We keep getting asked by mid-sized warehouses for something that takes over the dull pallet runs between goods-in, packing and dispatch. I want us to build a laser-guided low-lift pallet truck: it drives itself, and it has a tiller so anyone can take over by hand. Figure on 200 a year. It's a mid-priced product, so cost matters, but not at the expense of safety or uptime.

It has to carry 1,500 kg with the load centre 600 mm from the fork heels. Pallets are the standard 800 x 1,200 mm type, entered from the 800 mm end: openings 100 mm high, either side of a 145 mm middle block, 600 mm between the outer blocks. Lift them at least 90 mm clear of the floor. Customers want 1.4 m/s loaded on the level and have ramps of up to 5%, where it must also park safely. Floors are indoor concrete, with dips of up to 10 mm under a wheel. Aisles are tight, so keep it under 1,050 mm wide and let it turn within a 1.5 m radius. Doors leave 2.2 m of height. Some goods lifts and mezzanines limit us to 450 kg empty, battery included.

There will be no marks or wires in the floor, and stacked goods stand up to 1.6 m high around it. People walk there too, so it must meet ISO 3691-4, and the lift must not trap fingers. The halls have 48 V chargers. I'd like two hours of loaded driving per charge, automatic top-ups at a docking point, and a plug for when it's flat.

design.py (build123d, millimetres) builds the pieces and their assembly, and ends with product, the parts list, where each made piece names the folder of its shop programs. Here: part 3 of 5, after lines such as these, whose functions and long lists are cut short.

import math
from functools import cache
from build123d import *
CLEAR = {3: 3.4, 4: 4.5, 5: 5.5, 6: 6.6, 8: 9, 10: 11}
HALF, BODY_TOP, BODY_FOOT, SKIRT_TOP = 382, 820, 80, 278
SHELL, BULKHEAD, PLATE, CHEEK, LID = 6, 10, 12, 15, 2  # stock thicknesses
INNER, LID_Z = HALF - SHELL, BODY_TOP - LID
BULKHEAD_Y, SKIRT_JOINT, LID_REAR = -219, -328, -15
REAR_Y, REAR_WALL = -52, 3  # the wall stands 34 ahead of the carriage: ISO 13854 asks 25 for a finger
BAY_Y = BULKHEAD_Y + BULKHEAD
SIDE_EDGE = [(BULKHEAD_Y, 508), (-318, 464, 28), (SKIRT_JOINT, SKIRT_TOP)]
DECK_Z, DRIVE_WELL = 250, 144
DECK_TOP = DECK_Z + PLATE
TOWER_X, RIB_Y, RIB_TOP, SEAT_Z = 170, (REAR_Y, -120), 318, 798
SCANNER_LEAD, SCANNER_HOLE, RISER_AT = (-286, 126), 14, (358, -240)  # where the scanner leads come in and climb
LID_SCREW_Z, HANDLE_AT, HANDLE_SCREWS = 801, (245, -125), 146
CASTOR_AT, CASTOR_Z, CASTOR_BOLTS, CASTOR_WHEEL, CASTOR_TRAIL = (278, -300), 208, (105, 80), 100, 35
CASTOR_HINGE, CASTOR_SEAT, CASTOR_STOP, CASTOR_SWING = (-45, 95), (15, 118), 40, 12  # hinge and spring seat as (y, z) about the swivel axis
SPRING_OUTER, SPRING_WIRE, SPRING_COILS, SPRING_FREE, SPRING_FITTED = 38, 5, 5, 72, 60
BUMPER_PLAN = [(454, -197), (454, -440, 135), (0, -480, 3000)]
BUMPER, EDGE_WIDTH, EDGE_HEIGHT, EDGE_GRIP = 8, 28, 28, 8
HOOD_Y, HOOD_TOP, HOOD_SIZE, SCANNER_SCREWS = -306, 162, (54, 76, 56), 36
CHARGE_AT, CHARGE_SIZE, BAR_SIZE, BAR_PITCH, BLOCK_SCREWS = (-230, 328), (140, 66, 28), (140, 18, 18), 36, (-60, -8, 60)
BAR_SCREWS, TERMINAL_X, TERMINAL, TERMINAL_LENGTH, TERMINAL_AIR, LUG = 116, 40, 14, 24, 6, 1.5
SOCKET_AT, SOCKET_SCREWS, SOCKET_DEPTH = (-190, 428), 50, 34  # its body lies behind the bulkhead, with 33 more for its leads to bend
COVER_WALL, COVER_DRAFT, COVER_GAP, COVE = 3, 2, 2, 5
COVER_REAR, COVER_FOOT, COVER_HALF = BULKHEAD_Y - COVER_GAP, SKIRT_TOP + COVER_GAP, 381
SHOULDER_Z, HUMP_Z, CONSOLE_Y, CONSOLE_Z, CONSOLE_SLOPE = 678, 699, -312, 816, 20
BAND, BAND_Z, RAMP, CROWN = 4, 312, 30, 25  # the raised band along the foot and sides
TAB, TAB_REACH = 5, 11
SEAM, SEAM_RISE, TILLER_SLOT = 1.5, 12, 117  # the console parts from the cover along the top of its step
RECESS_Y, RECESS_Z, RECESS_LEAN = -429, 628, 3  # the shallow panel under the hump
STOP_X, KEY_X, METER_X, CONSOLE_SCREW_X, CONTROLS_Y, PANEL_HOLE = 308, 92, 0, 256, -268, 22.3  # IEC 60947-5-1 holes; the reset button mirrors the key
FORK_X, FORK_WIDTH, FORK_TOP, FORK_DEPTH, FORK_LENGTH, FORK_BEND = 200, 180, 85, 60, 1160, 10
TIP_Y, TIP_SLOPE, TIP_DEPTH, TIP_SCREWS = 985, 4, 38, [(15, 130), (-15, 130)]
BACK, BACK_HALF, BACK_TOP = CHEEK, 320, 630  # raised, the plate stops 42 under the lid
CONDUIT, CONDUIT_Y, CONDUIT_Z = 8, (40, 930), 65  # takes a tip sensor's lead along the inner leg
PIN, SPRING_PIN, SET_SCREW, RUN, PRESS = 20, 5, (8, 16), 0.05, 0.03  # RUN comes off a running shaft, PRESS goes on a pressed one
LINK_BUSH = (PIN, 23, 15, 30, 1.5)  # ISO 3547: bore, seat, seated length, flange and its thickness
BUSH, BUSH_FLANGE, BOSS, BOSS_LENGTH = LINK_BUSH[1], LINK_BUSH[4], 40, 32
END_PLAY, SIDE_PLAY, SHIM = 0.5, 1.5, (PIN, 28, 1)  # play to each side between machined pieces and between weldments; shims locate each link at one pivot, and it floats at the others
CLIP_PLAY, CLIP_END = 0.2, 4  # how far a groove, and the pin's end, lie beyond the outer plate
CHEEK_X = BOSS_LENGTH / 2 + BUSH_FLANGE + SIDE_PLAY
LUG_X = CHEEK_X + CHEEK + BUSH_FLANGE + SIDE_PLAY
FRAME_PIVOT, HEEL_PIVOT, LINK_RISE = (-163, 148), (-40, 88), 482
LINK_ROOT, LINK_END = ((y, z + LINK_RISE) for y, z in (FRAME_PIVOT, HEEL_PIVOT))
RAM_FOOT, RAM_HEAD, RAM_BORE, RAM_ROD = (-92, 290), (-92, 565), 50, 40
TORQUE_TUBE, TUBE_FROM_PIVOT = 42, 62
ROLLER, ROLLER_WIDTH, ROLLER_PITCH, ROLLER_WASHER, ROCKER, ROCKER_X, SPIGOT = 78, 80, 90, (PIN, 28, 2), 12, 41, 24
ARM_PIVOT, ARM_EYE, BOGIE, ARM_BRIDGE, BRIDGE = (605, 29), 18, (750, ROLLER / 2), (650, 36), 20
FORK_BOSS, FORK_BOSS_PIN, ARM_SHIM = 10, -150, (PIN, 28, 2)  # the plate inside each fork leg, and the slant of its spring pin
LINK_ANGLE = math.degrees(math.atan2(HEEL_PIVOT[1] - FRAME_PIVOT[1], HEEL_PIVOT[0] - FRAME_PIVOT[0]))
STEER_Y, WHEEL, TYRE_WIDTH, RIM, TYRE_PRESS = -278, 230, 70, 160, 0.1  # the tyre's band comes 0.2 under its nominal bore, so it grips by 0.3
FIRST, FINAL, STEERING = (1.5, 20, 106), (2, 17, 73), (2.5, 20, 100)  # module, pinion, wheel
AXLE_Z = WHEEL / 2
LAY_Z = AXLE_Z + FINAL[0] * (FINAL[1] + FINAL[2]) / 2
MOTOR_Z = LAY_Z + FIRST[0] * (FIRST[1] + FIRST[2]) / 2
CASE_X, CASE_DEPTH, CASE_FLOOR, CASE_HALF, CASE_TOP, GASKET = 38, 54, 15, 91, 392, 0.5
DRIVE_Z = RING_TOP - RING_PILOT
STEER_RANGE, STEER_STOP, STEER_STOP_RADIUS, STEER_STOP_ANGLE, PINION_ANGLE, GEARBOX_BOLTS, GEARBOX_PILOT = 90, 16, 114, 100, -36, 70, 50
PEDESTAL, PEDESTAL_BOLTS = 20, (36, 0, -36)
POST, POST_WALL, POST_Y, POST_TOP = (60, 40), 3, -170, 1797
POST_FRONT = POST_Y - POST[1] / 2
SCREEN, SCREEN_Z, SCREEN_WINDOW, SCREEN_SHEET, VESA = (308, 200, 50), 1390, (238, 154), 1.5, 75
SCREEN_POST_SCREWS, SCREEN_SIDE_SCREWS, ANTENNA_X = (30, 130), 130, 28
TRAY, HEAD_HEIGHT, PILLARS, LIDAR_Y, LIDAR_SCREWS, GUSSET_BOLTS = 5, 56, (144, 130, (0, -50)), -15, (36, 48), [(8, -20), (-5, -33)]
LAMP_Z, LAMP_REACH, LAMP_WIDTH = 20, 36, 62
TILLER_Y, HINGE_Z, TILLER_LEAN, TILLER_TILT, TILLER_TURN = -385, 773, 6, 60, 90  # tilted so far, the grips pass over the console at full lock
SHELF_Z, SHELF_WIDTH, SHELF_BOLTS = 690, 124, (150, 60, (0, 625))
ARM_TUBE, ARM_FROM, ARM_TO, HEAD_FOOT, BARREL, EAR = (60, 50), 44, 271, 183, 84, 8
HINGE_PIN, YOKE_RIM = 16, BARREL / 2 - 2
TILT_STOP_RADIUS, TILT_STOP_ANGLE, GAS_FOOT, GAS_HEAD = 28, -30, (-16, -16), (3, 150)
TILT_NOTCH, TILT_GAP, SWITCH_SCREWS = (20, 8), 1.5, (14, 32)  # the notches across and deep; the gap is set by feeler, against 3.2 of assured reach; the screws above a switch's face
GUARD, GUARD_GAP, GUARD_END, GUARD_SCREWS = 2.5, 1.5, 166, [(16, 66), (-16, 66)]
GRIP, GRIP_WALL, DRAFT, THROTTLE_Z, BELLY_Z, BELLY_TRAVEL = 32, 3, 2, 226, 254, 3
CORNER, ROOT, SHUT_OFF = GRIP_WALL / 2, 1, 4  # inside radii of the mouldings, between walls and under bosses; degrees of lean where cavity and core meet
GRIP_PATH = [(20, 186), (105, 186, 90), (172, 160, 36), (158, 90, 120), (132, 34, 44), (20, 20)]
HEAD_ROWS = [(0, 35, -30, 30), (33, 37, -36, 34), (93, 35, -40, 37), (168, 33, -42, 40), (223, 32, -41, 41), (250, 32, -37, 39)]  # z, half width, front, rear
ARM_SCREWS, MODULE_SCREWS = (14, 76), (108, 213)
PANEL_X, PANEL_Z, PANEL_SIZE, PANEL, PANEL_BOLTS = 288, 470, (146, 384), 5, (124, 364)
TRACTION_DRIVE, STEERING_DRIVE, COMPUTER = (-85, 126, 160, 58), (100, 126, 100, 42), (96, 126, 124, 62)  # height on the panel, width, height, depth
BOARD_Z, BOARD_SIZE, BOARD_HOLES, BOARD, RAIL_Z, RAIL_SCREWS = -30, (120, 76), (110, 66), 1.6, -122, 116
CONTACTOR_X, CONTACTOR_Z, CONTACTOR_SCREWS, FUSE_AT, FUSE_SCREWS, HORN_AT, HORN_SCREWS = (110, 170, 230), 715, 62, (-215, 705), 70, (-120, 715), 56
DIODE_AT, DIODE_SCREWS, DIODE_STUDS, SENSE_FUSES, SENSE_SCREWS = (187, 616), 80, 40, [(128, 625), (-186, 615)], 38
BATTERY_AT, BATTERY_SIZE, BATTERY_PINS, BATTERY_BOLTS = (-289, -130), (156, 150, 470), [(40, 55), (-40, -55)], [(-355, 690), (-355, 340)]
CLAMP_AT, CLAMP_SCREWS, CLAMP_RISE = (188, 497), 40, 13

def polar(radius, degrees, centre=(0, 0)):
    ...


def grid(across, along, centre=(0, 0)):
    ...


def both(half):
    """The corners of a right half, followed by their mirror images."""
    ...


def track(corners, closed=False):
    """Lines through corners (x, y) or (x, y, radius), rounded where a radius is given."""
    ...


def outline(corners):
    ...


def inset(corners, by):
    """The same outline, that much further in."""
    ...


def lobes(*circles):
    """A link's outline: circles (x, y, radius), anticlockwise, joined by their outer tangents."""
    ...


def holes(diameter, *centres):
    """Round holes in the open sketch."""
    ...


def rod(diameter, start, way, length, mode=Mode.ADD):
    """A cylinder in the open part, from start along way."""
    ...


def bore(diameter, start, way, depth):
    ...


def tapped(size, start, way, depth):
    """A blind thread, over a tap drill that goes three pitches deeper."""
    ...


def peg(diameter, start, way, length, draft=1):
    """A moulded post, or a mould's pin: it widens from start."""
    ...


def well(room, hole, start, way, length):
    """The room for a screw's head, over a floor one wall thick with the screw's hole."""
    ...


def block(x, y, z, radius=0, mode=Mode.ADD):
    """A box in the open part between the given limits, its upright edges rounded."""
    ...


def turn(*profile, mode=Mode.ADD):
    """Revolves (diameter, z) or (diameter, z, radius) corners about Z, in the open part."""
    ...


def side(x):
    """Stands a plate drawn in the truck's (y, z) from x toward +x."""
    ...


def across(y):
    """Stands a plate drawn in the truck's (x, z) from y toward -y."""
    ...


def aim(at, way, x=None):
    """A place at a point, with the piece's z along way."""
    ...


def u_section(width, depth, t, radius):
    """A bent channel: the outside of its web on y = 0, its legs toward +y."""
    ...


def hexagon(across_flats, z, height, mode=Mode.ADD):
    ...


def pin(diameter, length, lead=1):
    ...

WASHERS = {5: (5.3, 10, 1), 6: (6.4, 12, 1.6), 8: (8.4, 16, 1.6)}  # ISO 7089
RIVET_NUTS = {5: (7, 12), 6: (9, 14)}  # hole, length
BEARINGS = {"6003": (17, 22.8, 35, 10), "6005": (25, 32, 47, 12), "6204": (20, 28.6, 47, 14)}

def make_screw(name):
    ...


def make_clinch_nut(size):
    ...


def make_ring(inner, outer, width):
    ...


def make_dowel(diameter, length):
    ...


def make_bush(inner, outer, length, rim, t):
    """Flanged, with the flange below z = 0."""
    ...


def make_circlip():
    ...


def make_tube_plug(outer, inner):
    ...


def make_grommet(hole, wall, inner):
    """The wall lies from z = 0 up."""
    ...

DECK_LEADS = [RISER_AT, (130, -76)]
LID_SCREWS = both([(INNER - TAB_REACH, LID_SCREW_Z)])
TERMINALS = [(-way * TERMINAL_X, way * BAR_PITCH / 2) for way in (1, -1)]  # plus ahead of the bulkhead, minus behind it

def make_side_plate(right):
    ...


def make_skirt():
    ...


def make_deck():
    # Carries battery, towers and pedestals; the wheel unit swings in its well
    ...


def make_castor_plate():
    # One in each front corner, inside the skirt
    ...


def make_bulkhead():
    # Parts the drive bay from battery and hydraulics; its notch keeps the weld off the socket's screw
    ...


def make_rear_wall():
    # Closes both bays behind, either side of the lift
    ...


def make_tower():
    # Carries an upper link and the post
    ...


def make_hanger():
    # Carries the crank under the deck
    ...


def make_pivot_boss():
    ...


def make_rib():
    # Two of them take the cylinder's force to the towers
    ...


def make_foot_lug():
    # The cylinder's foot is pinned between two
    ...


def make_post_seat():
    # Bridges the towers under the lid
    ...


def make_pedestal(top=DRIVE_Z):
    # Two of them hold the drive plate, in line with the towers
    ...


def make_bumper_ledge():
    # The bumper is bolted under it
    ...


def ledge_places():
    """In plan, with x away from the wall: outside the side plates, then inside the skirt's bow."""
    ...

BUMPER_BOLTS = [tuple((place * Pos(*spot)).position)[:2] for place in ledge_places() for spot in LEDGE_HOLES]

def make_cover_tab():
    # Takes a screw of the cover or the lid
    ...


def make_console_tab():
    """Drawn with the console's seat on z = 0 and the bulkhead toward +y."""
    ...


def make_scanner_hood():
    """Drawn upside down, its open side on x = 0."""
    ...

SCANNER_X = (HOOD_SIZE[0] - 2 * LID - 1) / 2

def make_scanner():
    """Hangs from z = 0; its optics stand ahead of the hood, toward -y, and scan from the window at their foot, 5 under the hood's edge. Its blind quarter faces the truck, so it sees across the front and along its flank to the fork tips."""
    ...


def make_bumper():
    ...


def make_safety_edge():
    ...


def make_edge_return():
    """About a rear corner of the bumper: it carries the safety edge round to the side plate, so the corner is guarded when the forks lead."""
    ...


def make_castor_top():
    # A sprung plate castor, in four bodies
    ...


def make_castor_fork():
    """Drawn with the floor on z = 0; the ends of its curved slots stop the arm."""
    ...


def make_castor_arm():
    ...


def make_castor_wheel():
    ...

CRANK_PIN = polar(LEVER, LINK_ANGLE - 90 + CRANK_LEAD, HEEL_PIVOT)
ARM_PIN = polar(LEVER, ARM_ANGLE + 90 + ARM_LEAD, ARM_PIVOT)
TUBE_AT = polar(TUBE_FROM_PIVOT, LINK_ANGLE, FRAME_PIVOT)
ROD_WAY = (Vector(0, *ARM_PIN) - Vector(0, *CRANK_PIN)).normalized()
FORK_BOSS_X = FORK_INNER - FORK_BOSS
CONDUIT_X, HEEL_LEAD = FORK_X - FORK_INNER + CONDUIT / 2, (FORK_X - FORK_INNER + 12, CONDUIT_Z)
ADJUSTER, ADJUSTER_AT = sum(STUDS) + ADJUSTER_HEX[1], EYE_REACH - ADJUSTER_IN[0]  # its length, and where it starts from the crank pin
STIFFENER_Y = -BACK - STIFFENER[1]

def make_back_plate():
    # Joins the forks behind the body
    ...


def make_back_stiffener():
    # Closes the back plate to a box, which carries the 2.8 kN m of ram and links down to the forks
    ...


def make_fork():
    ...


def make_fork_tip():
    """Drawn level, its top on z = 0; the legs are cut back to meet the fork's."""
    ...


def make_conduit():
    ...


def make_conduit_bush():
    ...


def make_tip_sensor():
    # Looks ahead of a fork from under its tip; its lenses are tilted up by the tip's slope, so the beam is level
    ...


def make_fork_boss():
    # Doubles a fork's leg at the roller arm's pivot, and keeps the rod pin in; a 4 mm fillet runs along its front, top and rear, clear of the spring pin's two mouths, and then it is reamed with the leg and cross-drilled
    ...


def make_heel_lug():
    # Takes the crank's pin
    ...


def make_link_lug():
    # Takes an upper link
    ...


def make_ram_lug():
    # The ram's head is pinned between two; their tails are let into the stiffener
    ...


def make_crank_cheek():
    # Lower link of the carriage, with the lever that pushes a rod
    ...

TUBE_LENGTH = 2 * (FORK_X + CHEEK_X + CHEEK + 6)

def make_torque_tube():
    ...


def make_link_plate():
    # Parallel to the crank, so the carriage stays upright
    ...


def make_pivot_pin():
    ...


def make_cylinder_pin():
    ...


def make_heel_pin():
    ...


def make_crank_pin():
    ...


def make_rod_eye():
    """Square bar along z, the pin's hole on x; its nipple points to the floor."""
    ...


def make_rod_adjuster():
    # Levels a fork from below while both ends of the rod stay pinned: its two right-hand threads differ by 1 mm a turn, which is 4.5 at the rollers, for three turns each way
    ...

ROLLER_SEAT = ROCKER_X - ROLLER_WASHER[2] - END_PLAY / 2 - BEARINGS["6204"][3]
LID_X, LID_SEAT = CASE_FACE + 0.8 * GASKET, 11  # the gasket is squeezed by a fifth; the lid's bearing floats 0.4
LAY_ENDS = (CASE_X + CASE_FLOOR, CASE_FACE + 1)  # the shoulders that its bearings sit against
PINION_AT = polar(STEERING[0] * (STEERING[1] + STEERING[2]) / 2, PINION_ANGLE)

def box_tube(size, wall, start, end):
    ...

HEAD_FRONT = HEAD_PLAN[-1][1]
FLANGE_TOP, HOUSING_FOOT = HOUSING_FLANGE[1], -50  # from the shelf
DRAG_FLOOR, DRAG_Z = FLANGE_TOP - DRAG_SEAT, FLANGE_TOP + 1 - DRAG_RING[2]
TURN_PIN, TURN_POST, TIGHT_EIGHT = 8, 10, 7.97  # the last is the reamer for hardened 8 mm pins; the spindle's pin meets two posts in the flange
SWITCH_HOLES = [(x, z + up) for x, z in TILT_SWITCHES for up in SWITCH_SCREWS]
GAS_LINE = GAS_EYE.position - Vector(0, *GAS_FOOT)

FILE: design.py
@cache
def make_tiller_arm():
    with BuildPart() as arm:
        box_tube(ARM_TUBE, 3, ARM_FROM, ARM_TO)
        bore(6, (-40, *GAS_HEAD), (1, 0, 0), 80)
        for z in ARM_SCREWS:
            bore(RIVET_NUTS[5][0], (0, -40, HEAD_FOOT + z), (0, 1, 0), 80)
        for x, z in GUARD_SCREWS:
            bore(4, (x, -ARM_TUBE[1] / 2, z), (0, 1, 0), 3)
        for x, z in SWITCH_HOLES:  # oversize: each switch is set by 0.75 each way
            bore(CLEAR[5], (x, ARM_TUBE[1] / 2, z), (0, -1, 0), 3)
    return arm.part


@cache
def make_hinge_guard():
    """Closes the hinge in front, between the ears, and swings with the arm."""
    wall, inner = -ARM_TUBE[1] / 2, YOKE_RIM + GUARD_GAP
    with BuildPart() as guard:
        with BuildSketch(Plane.YZ):
            Circle(inner + GUARD)
            add(outline([(wall, 0), polar(2 * inner, GUARD_END), (wall, 2 * inner)]) + outline([(0, 0), polar(2 * inner, GUARD_END), (wall, 0)]), mode=Mode.INTERSECT)
            add(outline([(wall, 0), (wall, GUARD_SCREWS[0][1] + 9), (wall - GUARD, GUARD_SCREWS[0][1] + 9, 2), (wall - GUARD, inner + 6, 20), (wall - 10, inner - 15)]))
            holes(2 * inner, (0, 0))
        extrude(amount=ARM_TUBE[0] / 2 - 0.5, both=True)
        for x, z in GUARD_SCREWS:
            bore(CLEAR[4], (x, wall, z), (0, -1, 0), 2 * GUARD)
    return guard.part


@cache
def make_arm_ear():
    with BuildPart() as ear:
        with BuildSketch():
            add(lobes((0, 0, BARREL / 2), (0, 58, 18)))
            holes(HINGE_PIN, (0, 0))
            holes(TIGHT_EIGHT, polar(TILT_STOP_RADIUS, TILT_STOP_ANGLE))
            holes(8, Vector(*GAS_FOOT).rotate(Axis.Z, -TILLER_LEAN))  # lets the gas spring's pin in
        extrude(amount=EAR)
    return ear.part


HINGE_HALF, CAP_SEAT = ARM_TUBE[0] / 2 + EAR, 8


@cache
def make_hinge_pin():
    with BuildPart() as hinge:
        pin(HINGE_PIN - RUN, 2 * HINGE_HALF, 0.5)
        tapped(8, (0, 0, 0), (0, 0, 1), 14)
        tapped(8, (0, 0, 2 * HINGE_HALF), (0, 0, -1), 14)
    return hinge.part


@cache
def make_hinge_cap():
    with BuildPart() as cap:
        turn((CLEAR[8], 0), (24, 0), (24, 6), (54, 6), (BARREL - 10, 0), (BARREL - 2, 0), (BARREL - 2, 4, 2), (58, 12, 4), (46, 12), (44, 14), (26, 14), (24, CAP_SEAT), (CLEAR[8], CAP_SEAT))
    return cap.part


@cache
def make_gas_tube():
    """Hangs from its eye at z = 0."""
    with BuildPart() as gas:
        turn((0, -8), (15, -8), (15, -92), (6.1, -92), (6.1, -88), (12.1, -88), (12.1, -16), (0, -16))
        rod(14, (-26.5, 0, 0), (1, 0, 0), 53)  # eye with its spacers
        rod(8, (0, 0, -9), (0, 0, 1), 5)
        bore(6.1, (-30, 0, 0), (1, 0, 0), 60)
    return gas.part


@cache
def make_gas_rod():
    # Inside the arm
    tip = GAS_LINE.length - 74
    with BuildPart() as gas:
        turn((0, 4), (6, 4), (6, tip - 8), (12, tip - 8), (12, tip), (0, tip))
        rod(12, (-7, 0, 0), (1, 0, 0), 14)
        bore(6.1, (-10, 0, 0), (1, 0, 0), 20)
    return gas.part


@cache
def make_tilt_switch():
    """One to each side of the gas spring, on the inside of the arm's rear wall; its face is on z = 0."""
    rear = ARM_TUBE[1] / 2 - 3
    with BuildPart() as switch:
        block((-6, 6), (-6, 6), (0, 4), 1)
        block((-6, 6), (-6, rear), (4, 40), 1)
        for z in SWITCH_SCREWS:
            bore(4, (0, rear, z), (0, -1, 0), 8)
    return switch.part


@cache
def tiller_head_form(by):
    """The head as a solid, by mm inside its skin; its shells part on y = 0, and it is open below."""
    lean, (foot, *_), (top, *_) = math.tan(math.radians(DRAFT)), HEAD_ROWS[0], HEAD_ROWS[-1]
    with BuildPart() as head:
        loft([Pos(0, 0, z) * outline(inset(both([(half + front * lean, front, 10), (half, 0), (half - rear * lean, rear, 10)]), by)) for z, half, front, rear in HEAD_ROWS])
        ends = both([(0, foot - by), (50, foot - by + 50 * math.tan(math.radians(SHUT_OFF))), (50, top - by - 50 * lean), (0, top - by)])
        extrude(Plane.YZ * outline(ends), 50, both=True, mode=Mode.INTERSECT)
        for way in (1, -1):
            path = Plane.XZ * track([(way * p[0], *p[1:]) for p in GRIP_PATH])
            add(Solid.sweep(Face(Wire.make_circle(GRIP / 2 - by, Plane(path @ 0, x_dir=(0, -1, 0), z_dir=path % 0))), path))
    return head.part


@cache
def shell_form(front, by):
    """One half of it, with its top rounded and the grips blended into its flanks."""
    top = HEAD_ROWS[-1][0]
    with BuildPart() as half:
        add(tiller_head_form(by))
        split(bisect_by=Plane.XZ, keep=Keep.TOP if front else Keep.BOTTOM)
        fillet([edge for edge in half.edges().filter_by_position(Axis.Z, top - 2 * GRIP_WALL, top) if abs(edge.center().Y) > 1], CORNER + GRIP_WALL - by)
        roots = [edge for edge in half.edges() for _, z in (GRIP_PATH[0], GRIP_PATH[-1]) if all(abs(v.X) < 40 and math.hypot(v.Y, v.Z - z) < 0.6 * GRIP for v in edge.vertices())]
        fillet([edge for edge in roots if abs(edge.center().Y) > 1], CORNER + by)
    return half.part


MODULE_REAR, MODULE_FOOT, PLUNGER_Z, BUTTONS = 24, 94, 233, [(12, 140), (-12, 140), (0, 188)]  # lift, lower and horn
SHELL_SCREWS = both([(20, 19, 173), (20, 19, 106), (165, -2, 125)])  # where the front shell's posts meet the rear shell's bosses


def shell_seats(front):
    """Screw seats sunk from outside: the head's room, the screw's hole, where the post bears and the way out."""
    way = -1 if front else 1
    seats = [(10.5, CLEAR[5], (0, way * ARM_TUBE[1] / 2, z), (0, way, 0)) for z in ARM_SCREWS]
    return seats + ([(7.2, 3.9, spot, (0, way, 0)) for spot in SHELL_SCREWS] if front else [(8.4, CLEAR[4], (0, MODULE_REAR, z), (0, way, 0)) for z in MODULE_SCREWS])


def shell_wells(front):
    return [well(*seat, 64) for seat in shell_seats(front)] + [peg(16.6, (x, MODULE_REAR + 8, z), (0, 1, 0), 20, SHUT_OFF) for x, z in BUTTONS if not front]


def seam_holes():
    """For the throttle's shaft and the belly button's plunger."""
    return [Solid.make_cylinder(4.3, 100, Plane((-50, 0, THROTTLE_Z), z_dir=(1, 0, 0))), Solid.make_cylinder(6.3, 20, Plane.XY.offset(BELLY_Z - 14))]


@cache
def plain_shell(front):
    """A shell with its posts, before the screw seats and button holes are sunk."""
    with BuildPart() as posts:
        add([peg(room + 4.4, start, way, 64) for room, _, start, way in shell_seats(front)])
        add([peg(7, (x, y, z), (0, 1, 0), 22) - peg(2.4, (x, y + 22, z), (0, -1, 0), 22, 0.55) for x, y, z in SHELL_SCREWS if not front])
        add(tiller_head_form(GRIP_WALL / 2), mode=Mode.INTERSECT)
    with BuildPart() as shell:
        add(shell_form(front, 0))
        add(shell_form(front, GRIP_WALL), mode=Mode.SUBTRACT)
        add(posts.part)
        fillet([edge for edge in shell.edges(Select.NEW) if all(math.hypot(edge.center().X - x, edge.center().Z - z) > 2 for x, _, z in SHELL_SCREWS)], ROOT)
        add(seam_holes(), mode=Mode.SUBTRACT)
    return shell.part


@cache
def make_tiller_shell(front):
    with BuildPart() as shell:
        add(plain_shell(front))
        add(shell_wells(front), mode=Mode.SUBTRACT)
    return shell.part


@cache
def make_tiller_module():
    # Inside the head
    with BuildPart() as module:
        block((-12, 12), (0, MODULE_REAR), (MODULE_FOOT, 204), 2)
        block((-22, 22), (8, MODULE_REAR), (126, 154), 2)
        block((-24, 24), (-16, MODULE_REAR), (202, 242), 3)
        for x, z in BUTTONS:
            rod(16, (x, MODULE_REAR, z), (0, 1, 0), 18)
        for z in MODULE_SCREWS:
            bore(4, (0, MODULE_REAR, z), (0, -1, 0), 8)
        bore(8.1, (-30, 0, THROTTLE_Z), (1, 0, 0), 60)
        bore(12.2, (-18, 0, THROTTLE_Z), (1, 0, 0), 4.2)
        bore(12.1, (0, 0, PLUNGER_Z), (0, 0, 1), 10)
        bore(15.2, (0, 0, PLUNGER_Z), (0, 0, 1), 3 + BELLY_TRAVEL)
    return module.part


THROTTLE_HALF, BUTTERFLY_X = 46, 34


@cache
def make_throttle_shaft():
    with BuildPart() as shaft:
        rod(8, (0, 0, -THROTTLE_HALF), (0, 0, 1), 2 * THROTTLE_HALF)
        rod(12, (0, 0, -17.9), (0, 0, 1), 4)
        for way in (1, -1):
            block((-5, 5), (3, 5), sorted((way * BUTTERFLY_X, way * THROTTLE_HALF)), mode=Mode.SUBTRACT)
            bore(3, (0, 0, way * THROTTLE_HALF), (0, 0, -way), 10)
    return shaft.part

@cache
def make_butterfly():
    seat = THROTTLE_HALF - BUTTERFLY_X
    with BuildPart() as wing:
        loft([outline(both([(14, -20, 8), (36, 2, 4), (29, 11, 4), (0, 9, 20)])), Pos(0, 0, 22) * outline(both([(10, -18, 6), (46, 3, 4), (38, 13, 4), (0, 7, 20)]))], ruled=True)
        for way in (1, -1):  # thumb paddles, down each side of the grip
            extrude(lobes(*((way * x, y, r) for x, y, r in ((12, 0, 8), (39, -30, 5), (29, 2, 6))[::way])), 8, dir=(0, 0, 1))
        with BuildSketch():
            Circle(4.1)
            add(outline(both([(5, 3.1), (5, 5)])), mode=Mode.SUBTRACT)
        extrude(amount=seat, mode=Mode.SUBTRACT)
        bore(CLEAR[3], (0, 0, 0), (0, 0, 1), 22)
        bore(7, (0, 0, seat + 4), (0, 0, 1), 22)
    return wing.part


@cache
def make_belly_plunger():
    foot = PLUNGER_Z + BELLY_TRAVEL
    with BuildPart() as plunger:
        turn((0, foot), (15, foot), (15, foot + 3), (12, foot + 3), (12, BELLY_Z + 6), (0, BELLY_Z + 6))
        bore(4, (0, 0, BELLY_Z + 6), (0, 0, -1), 10)
    return plunger.part


@cache
def make_belly_button():
    with BuildPart() as button:
        extrude(Plane.YZ * outline([(-42, 0), (-42, 6, 3), (-12, 19, 50), (40, 17, 3), (40, 0)]), 33, both=True)
        block((-33, 33), (-42, 40), (0, 30), 9, Mode.INTERSECT)
        bore(12.2, (0, 0, 0), (0, 0, 1), 6)
        bore(CLEAR[4], (0, 0, 0), (0, 0, 1), 30)
        bore(8.4, (0, 0, 11), (0, 0, 1), 30)
        for y in ((-30, -10), (10, 34)):
            block((-28, 28), y, (0, 7), 4, Mode.SUBTRACT)
    return button.part


# ---------------------------------------------------------------- electrics; what hangs on a wall is drawn with z standing off it and y up
def unit_holes(unit):
    height, width, tall, _ = unit
    return grid(width - 14, tall - 12, (0, height))


BOARD_SPOTS, RAIL_SPOTS = grid(*BOARD_HOLES, (0, BOARD_Z)), [(way * RAIL_SCREWS / 2, RAIL_Z) for way in (1, -1)]


@cache
def make_panel(right):
    # Hangs on the bulkhead behind the cover
    with BuildPart() as panel:
        with BuildSketch():
            RectangleRounded(*PANEL_SIZE, 5)
            holes(CLEAR[6], *grid(*PANEL_BOLTS))
            if right:
                holes(4, *unit_holes(TRACTION_DRIVE), *unit_holes(STEERING_DRIVE))
            else:
                holes(4, *unit_holes(COMPUTER), *RAIL_SPOTS)
                holes(3, *BOARD_SPOTS)
        extrude(amount=PANEL)
    return panel.part


@cache
def make_finned_unit(unit):
    """A drive or the computer: base plate, finned case, and a row of sockets along its top and bottom."""
    height, width, tall, depth = unit
    half = tall / 2 - 13
    with BuildPart() as case:
        block((-width / 2, width / 2), (height - tall / 2, height + tall / 2), (0, 4), 3)
        block((4 - width / 2, width / 2 - 4), (height - half, height + half), (4, depth - 8), 3)
        for k in range(-4, 5):
            block((12 * k - 1.5, 12 * k + 1.5), (height - half + 4, height + half - 4), (depth - 8, depth))
        block((-46, 46), (height - half - 8, height + half + 8), (12, 28), 1)
        for x, y in unit_holes(unit):
            bore(CLEAR[4], (x, y, 0), (0, 0, 1), 4)
    return case.part


@cache
def make_switching_board():
    with BuildPart() as board:
        with BuildSketch():
            RectangleRounded(*BOARD_SIZE, 2)
            holes(3.2, *grid(*BOARD_HOLES))
        extrude(amount=BOARD)
    return board.part


@cache
def make_board_spacer():
    with BuildPart() as spacer:
        hexagon(5.5, 0, 10)
        rod(3, (0, 0, 0), (0, 0, -1), 4.5)
        bore(3, (0, 0, 10), (0, 0, -1), 7)
    return spacer.part


@cache
def make_din_rail():
    """EN 60715 top-hat rail, 35 x 7.5."""
    with BuildPart() as rail:
        extrude(Plane.YZ * outline(both([(13.5, 0), (13.5, 6.5), (17.5, 6.5), (17.5, 7.5), (12.5, 7.5), (12.5, 1)])), RAIL_SCREWS / 2 + 7, both=True)
        for way in (1, -1):
            bore(CLEAR[4], (way * RAIL_SCREWS / 2, 0, 0), (0, 0, 1), 1)
    return rail.part


@cache
def make_rail_module(width, depth):
    with BuildPart() as module:
        extrude(Plane.YZ * outline(both([(12, 7.5), (17.5, 7.5), (17.5, 6.5), (17, 6.5), (17, 4.5), (44, 4.5), (44, depth - 24), (26, depth - 24), (26, depth)])), width / 2, both=True)
    return module.part


@cache
def make_contactor():
    with BuildPart() as contactor:
        block((-12, 12), (-38, 38), (0, 4), 4)
        block((-22, 22), (-24, 24), (0, 44), 8)
        for x in (11, -11):
            rod(10, (x, 0, 44), (0, 0, 1), 8)
        for way in (1, -1):
            bore(CLEAR[5], (0, way * CONTACTOR_SCREWS / 2, 0), (0, 0, 1), 4)
    return contactor.part


@cache
def make_fuse_block():
    with BuildPart() as fuse:
        block((-42, 42), (-24, 24), (0, 4), 4)
        block((-28, 28), (-24, 24), (4, 24), 3)
        block((-12, 12), (6, 18), (24, 30), 1)
        for x, y in grid(38, 24):
            rod(10, (x, y, 24), (0, 0, 1), 10)
        for way in (1, -1):
            bore(CLEAR[5], (way * FUSE_SCREWS / 2, 0, 0), (0, 0, 1), 4)
    return fuse.part


@cache
def make_blocking_diode():
    """A TO-240AA module; the bulkhead takes its heat."""
    with BuildPart() as diode:
        block((-10.5, 10.5), (-46, 46), (0, 4), 4)
        block((-10.5, 10.5), (-33, 33), (4, 24), 2)
        for way in (1, -1):
            rod(10, (0, way * DIODE_STUDS / 2, 24), (0, 0, 1), 6)
            bore(CLEAR[5], (0, way * DIODE_SCREWS / 2, 0), (0, 0, 1), 4)
    return diode.part


@cache
def make_sense_fuse():
    with BuildPart() as holder:
        block((-7, 7), (-26, 26), (0, 4), 4)
        block((-7, 7), (-12, 12), (4, 18), 2)
        for way in (1, -1):
            bore(CLEAR[5], (0, way * SENSE_SCREWS / 2, 0), (0, 0, 1), 4)
    return holder.part


@cache
def make_horn():
    with BuildPart() as horn:
        block((-10, 10), (-35, 35), (0, 4), 6)
        turn((0, 0), (44, 0), (44, 30, 3), (34, 30), (12, 22), (0, 22))
        for way in (1, -1):
            bore(CLEAR[5], (0, way * HORN_SCREWS / 2, 0), (0, 0, 1), 4)
    return horn.part


@cache
def make_cable_clamp():
    with BuildPart() as clamp:
        block((-8, 8), (-27, 27), (0, 4), 4)
        block((-8, 8), (-14, 14), (0, CLAMP_RISE + 10), 2)
        for d, y in ((4, 8.5), (11, 0), (5, -9)):
            bore(d, (-8, y, CLAMP_RISE), (1, 0, 0), 16)
        for way in (1, -1):
            bore(CLEAR[5], (0, way * CLAMP_SCREWS / 2, 0), (0, 0, 1), 4)
    return clamp.part


BATTERY_BOSSES = [(x - BATTERY_AT[0], REAR_Y - BATTERY_AT[1], z - DECK_TOP) for x, z in BATTERY_BOLTS]


@cache
def make_battery():
    # Stands on two pins in the left bay, is bolted from behind and lifts out under the lid
    width, depth, height = BATTERY_SIZE
    with BuildPart() as battery:
        block((-width / 2, width / 2), (-depth / 2, depth / 2), (0, height), 6)
        block((-46, -4), (-55, -15), (height, height + 22), 3)  # plug
        extrude(Plane.XZ.offset(-10) * u_section(110, 30, 8, 4).mirror(Plane.XZ).moved(Pos(0, height + 30)), 16, dir=(0, 1, 0))  # handle
        for x, y in BATTERY_PINS:
            bore(9, (x, y, 0), (0, 0, 1), 14)
        for spot in BATTERY_BOSSES:
            rod(16, spot, (0, -1, 0), 6)
            bore(8, spot, (0, -1, 0), 16)
    return battery.part


BAR_FLOOR, BLOCK_SEAT, BAR_SEAT = CHARGE_SIZE[2] + 2 - BAR_SIZE[2], 18, 7  # the bars' screws lie 4 clear of the side plate


@cache
def make_charge_block():
    length, width, depth = CHARGE_SIZE
    with BuildPart() as insulator:
        block((-length / 2, length / 2), (-width / 2, width / 2), (0, depth))
        for y in (BAR_PITCH / 2, -BAR_PITCH / 2):
            block((-length, length), (y - BAR_SIZE[1] / 2 - 0.1, y + BAR_SIZE[1] / 2 + 0.1), (BAR_FLOOR, depth), mode=Mode.SUBTRACT)
        for x, y in grid(BAR_SCREWS, BAR_PITCH):
            bore(CLEAR[5], (x, y, 0), (0, 0, 1), BAR_FLOOR)
            bore(11, (x, y, 0), (0, 0, 1), BAR_SEAT)
        for x, y in TERMINALS:
            bore(TERMINAL + 0.5, (x, y, 0), (0, 0, 1), BAR_FLOOR)
        for x in BLOCK_SCREWS:
            bore(CLEAR[5], (x, 0, 0), (0, 0, 1), depth)
            bore(11, (x, 0, BLOCK_SEAT), (0, 0, 1), depth)
    return insulator.part


@cache
def make_charge_bar():
    length, width, depth = BAR_SIZE
    with BuildPart() as bar:
        block((-length / 2, length / 2), (-width / 2, width / 2), (0, depth))
        for way in (1, -1):
            tapped(5, (way * BAR_SCREWS / 2, 0, 0), (0, 0, 1), 10)
        tapped(6, (TERMINAL_X, 0, 0), (0, 0, 1), 10)
    return bar.part


@cache
def make_terminal_sleeve():
    # Carries the current from a bar to its lug, so that the terminal screw clamps only metal
    with BuildPart() as sleeve:
        turn((CLEAR[6], 0), (TERMINAL - 0.6, 0), (TERMINAL, 0.3), (TERMINAL, TERMINAL_LENGTH - 0.3), (TERMINAL - 0.6, TERMINAL_LENGTH), (CLEAR[6], TERMINAL_LENGTH))
    return sleeve.part


@cache
def make_cable_lug():
    """Its palm lies on z = 0, and its barrel points along +x."""
    with BuildPart() as lug:
        block((-6, 12), (-6, 6), (0, LUG), 4)
        rod(8, (9, 0, 4.2), (1, 0, 0), 15)
        bore(WASHERS[6][0], (0, 0, 0), (0, 0, 1), LUG)
    return lug.part


@cache
def make_charge_socket():
    with BuildPart() as socket:
        block((-33, 33), (-23, 23), (0, 4), 4)
        block((-19, 19), (-19, 19), (4, 9), 4)  # flap
        rod(30, (0, 0, 0), (0, 0, -1), SOCKET_DEPTH)
        for way in (1, -1):
            bore(CLEAR[4], (way * SOCKET_SCREWS / 2, 0, 0), (0, 0, 1), 4)
    return socket.part


# ---------------------------------------------------------------- cover
def drafted(y):
    """The cover's half width at y."""
    return COVER_HALF + (y - COVER_REAR) * math.tan(math.radians(COVER_DRAFT))


def sloping(y, z, degrees):
    """A plane through (y, z) that falls toward the front."""
    return Plane((0, y, z), x_dir=(1, 0, 0), z_dir=(0, -math.sin(math.radians(degrees)), math.cos(math.radians(degrees))))


CONSOLE_TOP = sloping(COVER_REAR, CONSOLE_Z, CONSOLE_SLOPE)
HUMP_TOP = sloping(CONSOLE_Y, HUMP_Z, COVER_DRAFT)
COVER_PLAN = both([(drafted(-180), -180), (drafted(-410), -410, 65), (0, -447, 2500)])
CONSOLE_PLAN = both([(drafted(-180), -180), (drafted(CONSOLE_Y), CONSOLE_Y, 55)])


def on_console(x, y):
    return CONSOLE_TOP.location * Pos(x, (y - COVER_REAR) / math.cos(math.radians(CONSOLE_SLOPE)))


def side_plane(way):
    """The face of the cover's raised side panel, with the truck's (y, z) on it."""
    lean = math.radians(COVER_DRAFT)
    return Plane((way * (drafted(0) + BAND / math.cos(lean)), 0, 0), x_dir=(way * math.sin(lean), math.cos(lean), 0), z_dir=(math.cos(lean), -way * math.sin(lean), 0))


def crowned(lower, upper, top, radius):
    """A ruled body cut off by the plane top, and rounded there along its front and sides."""
    with BuildPart() as body:
        loft([lower, upper], ruled=True) if upper else extrude(lower, 700, dir=(0, 0, 1))
        split(bisect_by=top, keep=Keep.BOTTOM)
        rim = body.faces().sort_by(Axis.Z)[-1].edges()
        fillet(rim - rim.sort_by(Axis.Y)[-1:], radius)
    return body.part


def ramped(plane, corners, depth, by):
    """A pad whose face lies in plane, with ramps that fall away all round; by: how far inside the skin it is taken."""
    face = inset(corners, by * math.tan(math.radians(RAMP / 2)))
    return Solid.make_loft([plane * track(face, closed=True), plane.offset(-depth) * track(inset(face, -depth / math.tan(math.radians(RAMP))), closed=True)], ruled=True)


COVER_LOW = COVER_FOOT - 40
HUMP_PLAN, CONSOLE_STEP = both([(120, -260), (113, -445, 34)]), both([(420, 630), (420, 697), (170, 697), (116, 735)])
SIDE_PANEL = [(-190, 268), (-190, 650), (-350, 566), (-350, 268)]
RECESS = both([(128, 460), (76, RECESS_Z, 24)])
SEAM_LINE, CONSOLE_FOOT = inset(CONSOLE_STEP, -SEAM_RISE), inset(CONSOLE_STEP, -SEAM_RISE - SEAM)


@cache
def shoulder(by):
    return crowned(Pos(0, 0, COVER_LOW) * outline(inset(COVER_PLAN, by)), None, sloping(CONSOLE_Y, SHOULDER_Z, COVER_DRAFT).offset(-by), 18 - by)


@cache
def hump(by):
    return crowned(Pos(0, 0, 545) * outline(inset(HUMP_PLAN, by + 14)), Pos(0, 0, 705) * outline(inset(HUMP_PLAN, by)), HUMP_TOP.offset(-by), 15 - by)


@cache
def console(by):
    with BuildPart() as body:
        add(crowned(Pos(0, 0, 600) * outline(inset(CONSOLE_PLAN, by)), None, CONSOLE_TOP.offset(-by), 9 - by))
        add(ramped(Plane((0, CONSOLE_Y + 6 + by, 0), x_dir=(-1, 0, 0), z_dir=(0, 1, 0)), CONSOLE_STEP, 10, -by), mode=Mode.SUBTRACT)
    return body.part


def cove(one, other, by, *near):
    """The blend that a ball leaves when it rolls between two bodies, past the points near."""
    radius, sections = COVE + by, []
    for spot in map(Vector, near):
        for body in (one, other) * 8:
            foot = body(by).shell().closest_points(spot)[0]
            spot = foot + (spot - foot).normalized() * (radius + 0.1)
        a, b = ((body(by).shell().closest_points(spot)[0] - spot).normalized() * (radius + 0.25) for body in (one, other))
        arc = Edge.make_three_point_arc(spot + a, spot + (a + b).normalized() * a.length, spot + b)
        sections.append(Wire([arc, *Wire.make_polygon([spot + b, spot + (a + b) * 1.2, spot + a], close=False).edges()]))
    return Solid.make_loft(sections, ruled=True)


@cache
def cover_form(by):
    """The cover as a solid, by mm inside its skin; it runs on past its rear and lower edges."""
    foot, top = outline(inset(COVER_PLAN, by - BAND + 1)), BAND_Z - by * math.tan(math.radians(RAMP / 2))
    with BuildPart() as band:
        extrude(Pos(0, 0, COVER_LOW) * foot, top - COVER_LOW, dir=(0, 0, 1))
        loft([Pos(0, 0, top) * foot, Pos(0, 0, top + 2 * BAND / math.tan(math.radians(RAMP))) * outline(inset(COVER_PLAN, by + BAND + 1))], ruled=True)
        fillet(band.edges().filter_by_position(Axis.Z, top - 0.1, top + 0.1), CROWN - by)
    with BuildPart() as panel:
        add(ramped(side_plane(1).offset(-by), SIDE_PANEL, 12, by))
        fillet(panel.faces().sort_by(Axis.X)[-1].edges(), CROWN - by)
    right = [panel.part,
             cove(shoulder, hump, by, (122, -295, 685), *((*polar(40, -angle, (80, -412)), 684 - angle / 2) for angle in range(0, 50, 8))),
             cove(shoulder, console, by, (100, -312, 685), *((x, y, 685) for x, y in ((335, -312), (348, -310), (358, -305), (366, -298), (372, -291), (378, -282))))]
    with BuildPart() as form:
        add([shoulder(by), console(by), hump(by), cove(hump, console, by, *((x, -312, z) for x, z in both([polar(20, angle, (101, 684)) for angle in range(-10, 91, 20)])))])
        add(band.part)
        for body in right:
            add([body, body.mirror(Plane.YZ)])
        add(ramped(Plane((0, RECESS_Y, RECESS_Z), x_dir=(-1, 0, 0), z_dir=(0, *polar(1, -RECESS_LEAN))).offset(by), [(x, z - RECESS_Z, *r) for x, z, *r in RECESS], 20, -by), mode=Mode.SUBTRACT)
        split(bisect_by=Plane.XZ.offset(200), keep=Keep.TOP)
    return form.part


def cover_tab_places():
    """Where the six side screws pass the cover's inner face; z points outward and x away from the side plate's edge."""
    (ay, az), (by, bz, _), (cy, cz) = SIDE_EDGE
    places = []
    for way in (1, -1):
        for y, z, toward, depth in ((ay, 695, 180, BAND), ((ay + by) / 2, (az + bz) / 2, math.degrees(math.atan2(ay - by, bz - az)), 0), ((by + cy) / 2, (bz + cz) / 2, math.degrees(math.atan2(by - cy, cz - bz)), 0)):
            face = side_plane(way).offset(-way * (COVER_WALL + depth))
            y, z = polar(TAB_REACH + 0.1, toward, (y, z))
            spot = face.intersect(Axis((0, y, z), (1, 0, 0)))
            places.append(aim(spot, face.z_dir * way, face.x_dir * math.cos(math.radians(toward)) + face.y_dir * math.sin(math.radians(toward))))
    return places


CONTROL_HOLES = [on_console(x, CONTROLS_Y) for x in (STOP_X, -STOP_X, KEY_X, METER_X, -KEY_X)]
CONSOLE_SCREWS = [on_console(x, CONTROLS_Y) for x in (CONSOLE_SCREW_X, -CONSOLE_SCREW_X)]
LIGHT_LEADS = [(way * 280, CONSOLE_Y, 748) for way in (1, -1)]
COVER_CUT = inset([(BULKHEAD_Y, 200), *SIDE_EDGE[:2], (2 * SIDE_EDGE[2][0] - SIDE_EDGE[1][0], 2 * SIDE_EDGE[2][1] - SIDE_EDGE[1][1])], -COVER_GAP)
COVER_CUT = [(COVER_REAR, COVER_CUT[3][1]), *COVER_CUT[1:]]


def cover_holes():
    """Diameters, and their places on the skin with z outward."""
    return [(CLEAR[5], [place * Pos(0, 0, COVER_WALL) for place in cover_tab_places()])]


def console_holes():
    return [(PANEL_HOLE, CONTROL_HOLES), (8, [aim(spot, (0, -1, 0)) for spot in LIGHT_LEADS]), (CLEAR[4], CONSOLE_SCREWS)]


def pierce(rows):
    for diameter, places in rows:
        for place in places:
            bore(diameter, (place * Pos(0, 0, -5)).position, Plane(place).z_dir, 6)


@cache
def make_cover():
    # Its slot is open to the rear, so that it draws off forward past the tiller
    with BuildPart() as cover:
        add(cover_form(0))
        add(cover_form(COVER_WALL), mode=Mode.SUBTRACT)
        split(bisect_by=Plane.XZ.offset(-COVER_REAR), keep=Keep.TOP)
        split(bisect_by=Plane.XY.offset(COVER_FOOT), keep=Keep.TOP)
        extrude(Plane.YZ * outline(COVER_CUT), 400, both=True, mode=Mode.SUBTRACT)
        extrude(Plane.XZ * outline([(SEAM_LINE[0][0], BODY_TOP), *SEAM_LINE[1:-1], (SEAM_LINE[-1][0], BODY_TOP)]), 500, dir=(0, -1, 0), mode=Mode.SUBTRACT)
        extrude(Pos(0, 0, SHELF_Z - 4) * lobes((0, TILLER_Y, TILLER_SLOT / 2), (0, COVER_REAR, TILLER_SLOT / 2)), 100, dir=(0, 0, 1), mode=Mode.SUBTRACT)
        pierce(cover_holes())
    return cover.part


@cache
def make_console():
    with BuildPart() as cap:
        add(console(0))
        add(console(COVER_WALL), mode=Mode.SUBTRACT)
        split(bisect_by=Plane.XZ.offset(-COVER_REAR), keep=Keep.TOP)
        split(bisect_by=Plane.XY.offset(SHOULDER_Z), keep=Keep.TOP)
        extrude(Plane.XZ * outline(CONSOLE_FOOT), 500, dir=(0, -1, 0), mode=Mode.SUBTRACT)
        pierce(console_holes())
    return cap.part


@cache
def make_light_strip(way):
    with BuildPart() as strip:
        with BuildSketch(Plane.XY.offset(720)):
            add(outline(inset(CONSOLE_PLAN, -2.5)))
            add(outline(CONSOLE_PLAN), mode=Mode.SUBTRACT)
        extrude(amount=60)
        extrude(Plane.XZ.offset(244) * outline([(way * x, z) for x, z in ((206, 766), (236, 728), (400, 728), (400, 766))]), 80, dir=(0, -1, 0), mode=Mode.INTERSECT)
    return strip.part


@cache
def make_stop_body():
    with BuildPart() as body:
        turn((0, -52), (20, -52), (20, -18), (22, -18), (22, 0), (34, 0), (34, 4), (28, 13), (16.1, 13), (16.1, -10), (0, -10))
    return body.part


@cache
def make_stop_button():
    with BuildPart() as button:
        turn((0, -10), (16, -10), (16, 17), (30, 17), (40, 24), (40, 31, 4), (0, 34))
    return button.part


@cache
def make_key_switch():
    with BuildPart() as switch:
        turn((0, -40), (20, -40), (20, -18), (22, -18), (22, 0), (36, 0), (34, 5), (24, 5), (22, 3), (0, 3))
        block((-1, 1), (-5, 5), (0, 3), mode=Mode.SUBTRACT)
    return switch.part


@cache
def make_reset_button():
    with BuildPart() as button:
        turn((0, -30), (20, -30), (20, -18), (22, -18), (22, 0), (32, 0), (30, 5), (24, 5), (24, 2), (22, 2), (22, 4, 1), (0, 4))
    return button.part


@cache
def make_battery_meter():
    with BuildPart() as meter:
        block((-19, 19), (-15, 15), (0, 4), 2)
        block((-15, 15), (-11, 11), (3, 4), 1, Mode.SUBTRACT)
        turn((0, -30), (20, -30), (20, -18), (22, -18), (22, 0), (0, 0))
    return meter.part


# ---------------------------------------------------------------- assembly
COUNT, STANDARD = {}, {}
X, Y, Z = Vector(1, 0, 0), Vector(0, 1, 0), Vector(0, 0, 1)


def copies(name, part, *places):
    COUNT[name] = len(places)
    return [place * part for place in places]


def standard(name, norm, part, *places):
    STANDARD[name] = {"bought": norm}
    return copies(name, part, *places)


def screws(name, norm, *places):
    return standard(name, norm, make_screw(norm), *places)


def washers(name, size, *places):
    return standard(name, f"ISO7089 M{size}", make_ring(*WASHERS[size]), *places)


def clinch_nuts(name, size, *places):
    return standard(name, f"CLINCH M{size}", make_clinch_nut(size), *places)


def heads(frame, spots, z=0, under=False):
    """Screws at spots on a piece's face at z, driven in from above or from under it."""
    return [frame * Pos(x, y, z) * Rot(180 * under, 0, 0) for x, y in spots]


def pair(inner, t, centres=(0,)):
    """Two plates of thickness t, inner to each side of each centre."""
    return [side(centre + x) for centre in centres for x in (inner, -inner - t)]


def on_pin(centre, at, degrees=90):
    """Along x through (y, z); the piece's x points that many degrees up from +y."""
    return aim((centre, *at), X, (0, *polar(1, degrees)))


def facing(centres, reach, at, inward=True):
    """Two places on a pin, reach to each side of each centre, with z toward it or away."""
    return [aim((centre + way * reach, *at), X * (-way if inward else way), Z) for centre in centres for way in (1, -1)]


def through(place, reach, length):
    """The two spring pins of a pivot pin."""
    return [place * Pos(length / 2, 0, z) * Rot(0, -90, 0) for z in (reach, -reach)]


def circlips(centres, grip, at):
    return facing(centres, grip + CLIP_PLAY + RUN, at, inward=False)


def set_screws(centres, inner, at, way):
    """One in each of a pair of lugs, with its tip on their pin."""
    return [aim((centre + hand * (inner + CHEEK / 2), at[0] + way * ((PIN - RUN) / 2 + SET_SCREW[1]), at[1]), Y * way) for centre in centres for hand in (1, -1)]


if __name__ == "__main__":
    FORKS, TOWERS, HERE = (FORK_X, -FORK_X), (TOWER_X, -TOWER_X), Location()
    WALL, RIGHT_SIDE = across(BULKHEAD_Y), side(HALF)
    PANELS = [WALL * Pos(x, PANEL_Z) for x in (PANEL_X, -PANEL_X)]
    RIGHT_PANEL, LEFT_PANEL = (place * Pos(0, 0, PANEL) for place in PANELS)
    CASTORS = [Pos(way * CASTOR_AT[0], CASTOR_AT[1]) for way in (1, -1)]
    CASTOR_SPRINGS = [place * Pos(0, *CASTOR_SEAT) for place in CASTORS]
    HOODS = [aim((way * HALF, HOOD_Y, HOOD_TOP), -Z, X * way) for way in (1, -1)]
    SCANNERS = [Pos(way * (HALF + SCANNER_X), HOOD_Y, HOOD_TOP - LID) for way in (1, -1)]
    HANDLES = [Pos(way * HANDLE_AT[0], HANDLE_AT[1], BODY_TOP) for way in (1, -1)]
    CHARGER = RIGHT_SIDE * Pos(*CHARGE_AT)
    LUGS = [CHARGER * aim((x, y, BAR_FLOOR - TERMINAL_LENGTH), -Z, Y) for x, y in TERMINALS]
    TIPS = [Pos(x, TIP_Y + (SHELL + FORK_BEND) * math.sin(math.radians(TIP_SLOPE)), FORK_TOP) * Rot(-TIP_SLOPE, 0, 0) for x in FORKS]
    BOSSES = [(x, at) for centres, at in ((FORKS, FRAME_PIVOT), (TOWERS, LINK_ROOT), (TOWERS, LINK_END)) for x in centres]
    PIVOTS = [*(on_pin(x, FRAME_PIVOT, LINK_ANGLE - 90) for x in FORKS), *(on_pin(x, at) for x, at in BOSSES[2:])]
    ARM_PIVOTS = [on_pin(x, ARM_PIVOT, FORK_BOSS_PIN) for x in FORKS]  # at this slant the spring pins can be punched out into the fork
    EYES = [aim((x, *CRANK_PIN), ROD_WAY, X) for x in FORKS]
    CROSSHEADS = [aim((x, *ARM_PIN), X, ROD_WAY) for x in FORKS]
    ROLLERS = [on_pin(x, (BOGIE[0] + way * ROLLER_PITCH / 2, BOGIE[1])) for x in FORKS for way in (-1, 1)]
    ROLLER_BEARINGS = [place * Pos(0, 0, z) for place in ROLLERS for z in (ROLLER_SEAT, -ROLLER_SEAT - BEARINGS["6204"][3])]
    AXLE, LAY, MOTOR = (on_pin(0, (STEER_Y, z)) for z in (AXLE_Z, LAY_Z, MOTOR_Z))
    ROTOR = MOTOR * Rot(0, 0, 180 / FIRST[1])
    STEER = Pos(0, STEER_Y, 0)
    CASE, CASE_LID = STEER * side(CASE_X), STEER * side(LID_X)
    AXLE_BEARINGS, LAY_BEARINGS = [AXLE * Pos(0, 0, x) for x in (-13, 29)], [LAY * Pos(0, 0, x) for x in (LAY_ENDS[0] - 10, LAY_ENDS[1])]
    GEARBOX = STEER * Pos(*PINION_AT, DRIVE_Z) * Rot(0, 0, PINION_ANGLE)
    PINION = GEARBOX * Rot(0, 0, 180 / STEERING[1])
    POST_END = Pos(0, POST_Y, POST_TOP)
    HEAD = aim((0, POST_Y, POST_TOP + TRAY + HEAD_HEIGHT), -Z, -X)
    LAMP = Pos(0, 0, POST_TOP + TRAY + LAMP_Z) * across(POST_Y + HEAD_FRONT)
    DISPLAY = Pos(0, 0, SCREEN_Z) * across(POST_FRONT)
    ANTENNAS = [Pos(way * ANTENNA_X, POST_FRONT - SCREEN[2] / 2, SCREEN_Z + SCREEN[1] / 2) for way in (1, -1)]
    SHELF, YOKE = Pos(0, TILLER_Y, SHELF_Z), Pos(0, TILLER_Y, HINGE_Z)
    TILLER = YOKE * Rot(TILLER_LEAN, 0, 0)
    HANDLE = TILLER * Pos(0, 0, HEAD_FOOT)
    ARM_SEATS = [HANDLE * aim((0, way * ARM_TUBE[1] / 2, z), Y * way) for z in ARM_SCREWS for way in (1, -1)]
    SPINDLE_BEARINGS = [SHELF * Pos(0, 0, z) for z in (DRAG_FLOOR - 12, HOUSING_FOOT)]
    WINGS = [HANDLE * aim((way * BUTTERFLY_X, 0, THROTTLE_Z), X * way, Y * way) for way in (1, -1)]

    assembly = Compound(children=[
        *copies("Deck", make_deck(), Pos(0, 0, DECK_Z)),  # Deck
        *copies("Right side plate", make_side_plate(True), side(INNER)),  # Right side plate
        *copies("Left side plate", make_side_plate(False), side(-HALF)),  # Left side plate
        *copies("Skirt", make_skirt(), Pos(0, 0, BODY_FOOT)),  # Skirt
        *copies("Castor plate", make_castor_plate(), Pos(0, 0, CASTOR_Z), Pos(0, 0, CASTOR_Z + PLATE) * Rot(0, 180, 0)),  # Castor plate
        *copies("Bulkhead", make_bulkhead(), across(BAY_Y)),  # Bulkhead
        *copies("Rear wall", make_rear_wall(), across(REAR_Y + REAR_WALL)),  # Rear wall
        *copies("Tower", make_tower(), *pair(TOWER_X - PLATE / 2, PLATE)),  # Tower
        *copies("Crank hanger", make_hanger(), *pair(FORK_X - PLATE / 2, PLATE)),  # Crank hanger
        *copies("Pivot boss", make_pivot_boss(), *(on_pin(x - BOSS_LENGTH / 2, at) for x, at in BOSSES)),  # Pivot boss
        *copies("Boss bush", make_bush(*LINK_BUSH), *(place for x, at in BOSSES for place in facing([x], BOSS_LENGTH / 2, at))),  # Boss bush
        *copies("Rib", make_rib(), *(across(y) for y in RIB_Y)),  # Rib
        *copies("Foot lug", make_foot_lug(), *pair(CHEEK_X, CHEEK)),  # Foot lug
        *copies("Post seat", make_post_seat(), Pos(0, 0, SEAT_Z)),  # Post seat
        *copies("Pedestal", make_pedestal(), *pair(TOWER_X - PEDESTAL / 2, PEDESTAL)),  # Pedestal
        *copies("Bumper ledge", make_bumper_ledge(), *(place * Pos(0, 0, BODY_FOOT) for place in ledge_places())),  # Bumper ledge
        *copies("Cover tab", make_cover_tab(), *(place * Pos(0, 0, -TAB) for place in [*cover_tab_places(), *(aim((x, LID_REAR - LID, z), Y, X * -x) for x, z in LID_SCREWS)])),  # Cover tab
        *copies("Console tab", make_console_tab(), *(place * Pos(0, 0, -COVER_WALL) * Rot(0, 180, 0) for place in CONSOLE_SCREWS)),  # Console tab
        *clinch_nuts("Console nut", 4, *(place * Pos(0, 0, -COVER_WALL - 3) * Rot(0, 180, 0) for place in CONSOLE_SCREWS)),  # Console nut
        *copies("Scanner hood", make_scanner_hood(), *HOODS),  # Scanner hood
        *copies("Scanner grommet", make_grommet(14, SHELL, 9), *facing([0], INNER, SCANNER_LEAD, inward=False)),  # Scanner grommet
        *copies("Riser grommet", make_grommet(14, PLATE, 9), *heads(HERE, both([RISER_AT]), CASTOR_Z)),  # Riser grommet
        *copies("Deck grommet", make_grommet(18, PLATE, 14), *heads(HERE, both(DECK_LEADS), DECK_Z)),  # Deck grommet
        *copies("Corner scanner", make_scanner(), *SCANNERS),  # Corner scanner
        *screws("Scanner screw", "ISO7380 M4x10", *(place * Pos(0, way * SCANNER_SCREWS / 2, LID) for place in SCANNERS for way in (1, -1))),  # Scanner screw
        *copies("Bumper", make_bumper(), Pos(0, 0, BODY_FOOT - BUMPER)),  # Bumper
        *copies("Safety edge", make_safety_edge(), Pos(0, 0, BODY_FOOT - BUMPER / 2)),  # Safety edge
        *copies("Edge return", make_edge_return(), *(Pos(way * BUMPER_PLAN[0][0], BUMPER_PLAN[0][1], BODY_FOOT - BUMPER / 2) * Rot(0, 90 - 90 * way, 0) for way in (1, -1))),  # Edge return
        *screws("Bumper bolt", "ISO4762 M8x16", *heads(HERE, BUMPER_BOLTS, BODY_FOOT - BUMPER, under=True)),  # Bumper bolt
        *copies("Castor top", make_castor_top(), *(place * Pos(0, 0, CASTOR_Z) for place in CASTORS)),  # Castor top
        *copies("Castor fork", make_castor_fork(), *CASTORS),  # Castor fork
        *copies("Castor arm", make_castor_arm(), *CASTORS),  # Castor arm
        *copies("Castor spring", make_ring(SPRING_OUTER - 2 * SPRING_WIRE, SPRING_OUTER, SPRING_FITTED), *CASTOR_SPRINGS),  # Castor spring
        *copies("Castor wheel", make_castor_wheel(), *(place * on_pin(0, (CASTOR_TRAIL, CASTOR_WHEEL / 2)) for place in CASTORS)),  # Castor wheel

        *screws("Castor bolt", "ISO4762 M10x20", *(head for place in CASTORS for head in heads(place, grid(*CASTOR_BOLTS), CASTOR_Z - 6, under=True))),  # Castor bolt

        *copies("Back plate", make_back_plate(), across(0)),  # Back plate
        *copies("Back stiffener", make_back_stiffener(), Pos(0, STIFFENER_Y)),  # Back stiffener
        *copies("Fork", make_fork(), *(Pos(x, 0, 0) for x in FORKS)),  # Fork
        *copies("Fork tip", make_fork_tip(), *TIPS),  # Fork tip
        *copies("Fork boss", make_fork_boss(), *(place * Pos(*ARM_PIVOT) for place in pair(FORK_BOSS_X, FORK_BOSS, FORKS))),  # Fork boss
        *copies("Conduit", make_conduit(), *(aim((way * CONDUIT_X, 0, CONDUIT_Z), Y, X) for way in (1, -1))),  # Conduit
        *copies("Conduit bush", make_conduit_bush(), *(aim((way * CONDUIT_X, y, CONDUIT_Z), inward, X) for way in (1, -1) for y, inward in zip(CONDUIT_Y, (Y, -Y)))),  # Conduit bush
        *copies("Heel grommet", make_grommet(12, BACK, 7), *heads(across(0), both([HEEL_LEAD]))),  # Heel grommet
        *copies("Heel lug", make_heel_lug(), *pair(LUG_X, CHEEK, FORKS)),  # Heel lug
        *copies("Link lug", make_link_lug(), *pair(TOWER_X - PLATE / 2, PLATE)),  # Link lug
        *copies("Ram lug", make_ram_lug(), *pair(CHEEK_X, CHEEK)),  # Ram lug
        *copies("Tip sensor", make_tip_sensor(), *(place * Pos(0, TIP_SCREWS[0][1], -SHELL) for place in TIPS)),  # Tip sensor
        *screws("Tip screw", "ISO10642 M4x12", *(head for place in TIPS for head in heads(place, TIP_SCREWS))),  # Tip screw
        *copies("Crank cheek", make_crank_cheek(), *pair(CHEEK_X, CHEEK, FORKS)),  # Crank cheek
        *copies("Torque tube", make_torque_tube(), on_pin(-TUBE_LENGTH / 2, TUBE_AT)),  # Torque tube
        *copies("Tube plug", make_tube_plug(TORQUE_TUBE, TORQUE_TUBE - 10), *facing([0], TUBE_LENGTH / 2, TUBE_AT)),  # Tube plug
        *copies("Crank bush", make_bush(*LINK_BUSH), *facing(FORKS, CHEEK_X + CHEEK, HEEL_PIVOT)),  # Crank bush
        *copies("Upper link", make_link_plate(), *(place * Pos(*LINK_ROOT) * Rot(0, 0, LINK_ANGLE) for place in pair(CHEEK_X, CHEEK, TOWERS))),  # Upper link
        *copies("Pivot pin", make_pivot_pin(), *PIVOTS),  # Pivot pin
        *copies("Pivot spring pin", make_dowel(SPRING_PIN, 36), *(spot for place in PIVOTS for spot in through(place, CHEEK_X + CHEEK / 2, 36))),  # Pivot spring pin
        *copies("Cylinder pin", make_cylinder_pin(), on_pin(0, RAM_FOOT), on_pin(0, RAM_HEAD)),  # Cylinder pin
        *copies("Cylinder circlip", make_circlip(), *(place for at in (RAM_FOOT, RAM_HEAD) for place in circlips([0], CHEEK_X + CHEEK, at))),  # Cylinder circlip
        *copies("Heel pin", make_heel_pin(), *(on_pin(x, HEEL_PIVOT) for x in FORKS)),  # Heel pin
        *copies("Heel circlip", make_circlip(), *circlips(FORKS, LUG_X + CHEEK, HEEL_PIVOT)),  # Heel circlip
        *screws("Pin set screw", "ISO4026 M{}x{}".format(*SET_SCREW), *set_screws([0], CHEEK_X, RAM_FOOT, 1), *set_screws([0], CHEEK_X, RAM_HEAD, -1), *set_screws(FORKS, LUG_X, HEEL_PIVOT, -1)),  # Pin set screw
        *copies("Arm shim", make_ring(*ARM_SHIM), *facing(FORKS, FORK_BOSS_X, ARM_PIVOT)),  # Arm shim
        *copies("Side shim", make_ring(*SHIM), *facing([FORK_X], CHEEK_X, FRAME_PIVOT), *facing([FORK_X], LUG_X, HEEL_PIVOT), *facing(TOWERS, CHEEK_X, LINK_END)),  # Side shim
        *copies("Eye shim", make_ring(*SHIM), *facing(FORKS, CHEEK_X, CRANK_PIN)),  # Eye shim
        *copies("Crank pin", make_crank_pin(), *(on_pin(x, CRANK_PIN) for x in FORKS)),  # Crank pin
        *copies("Rod eye", make_rod_eye(), *EYES),  # Rod eye
        *copies("Rod adjuster", make_rod_adjuster(), *(place * Pos(0, 0, ADJUSTER_AT) for place in EYES)),  # Rod adjuster
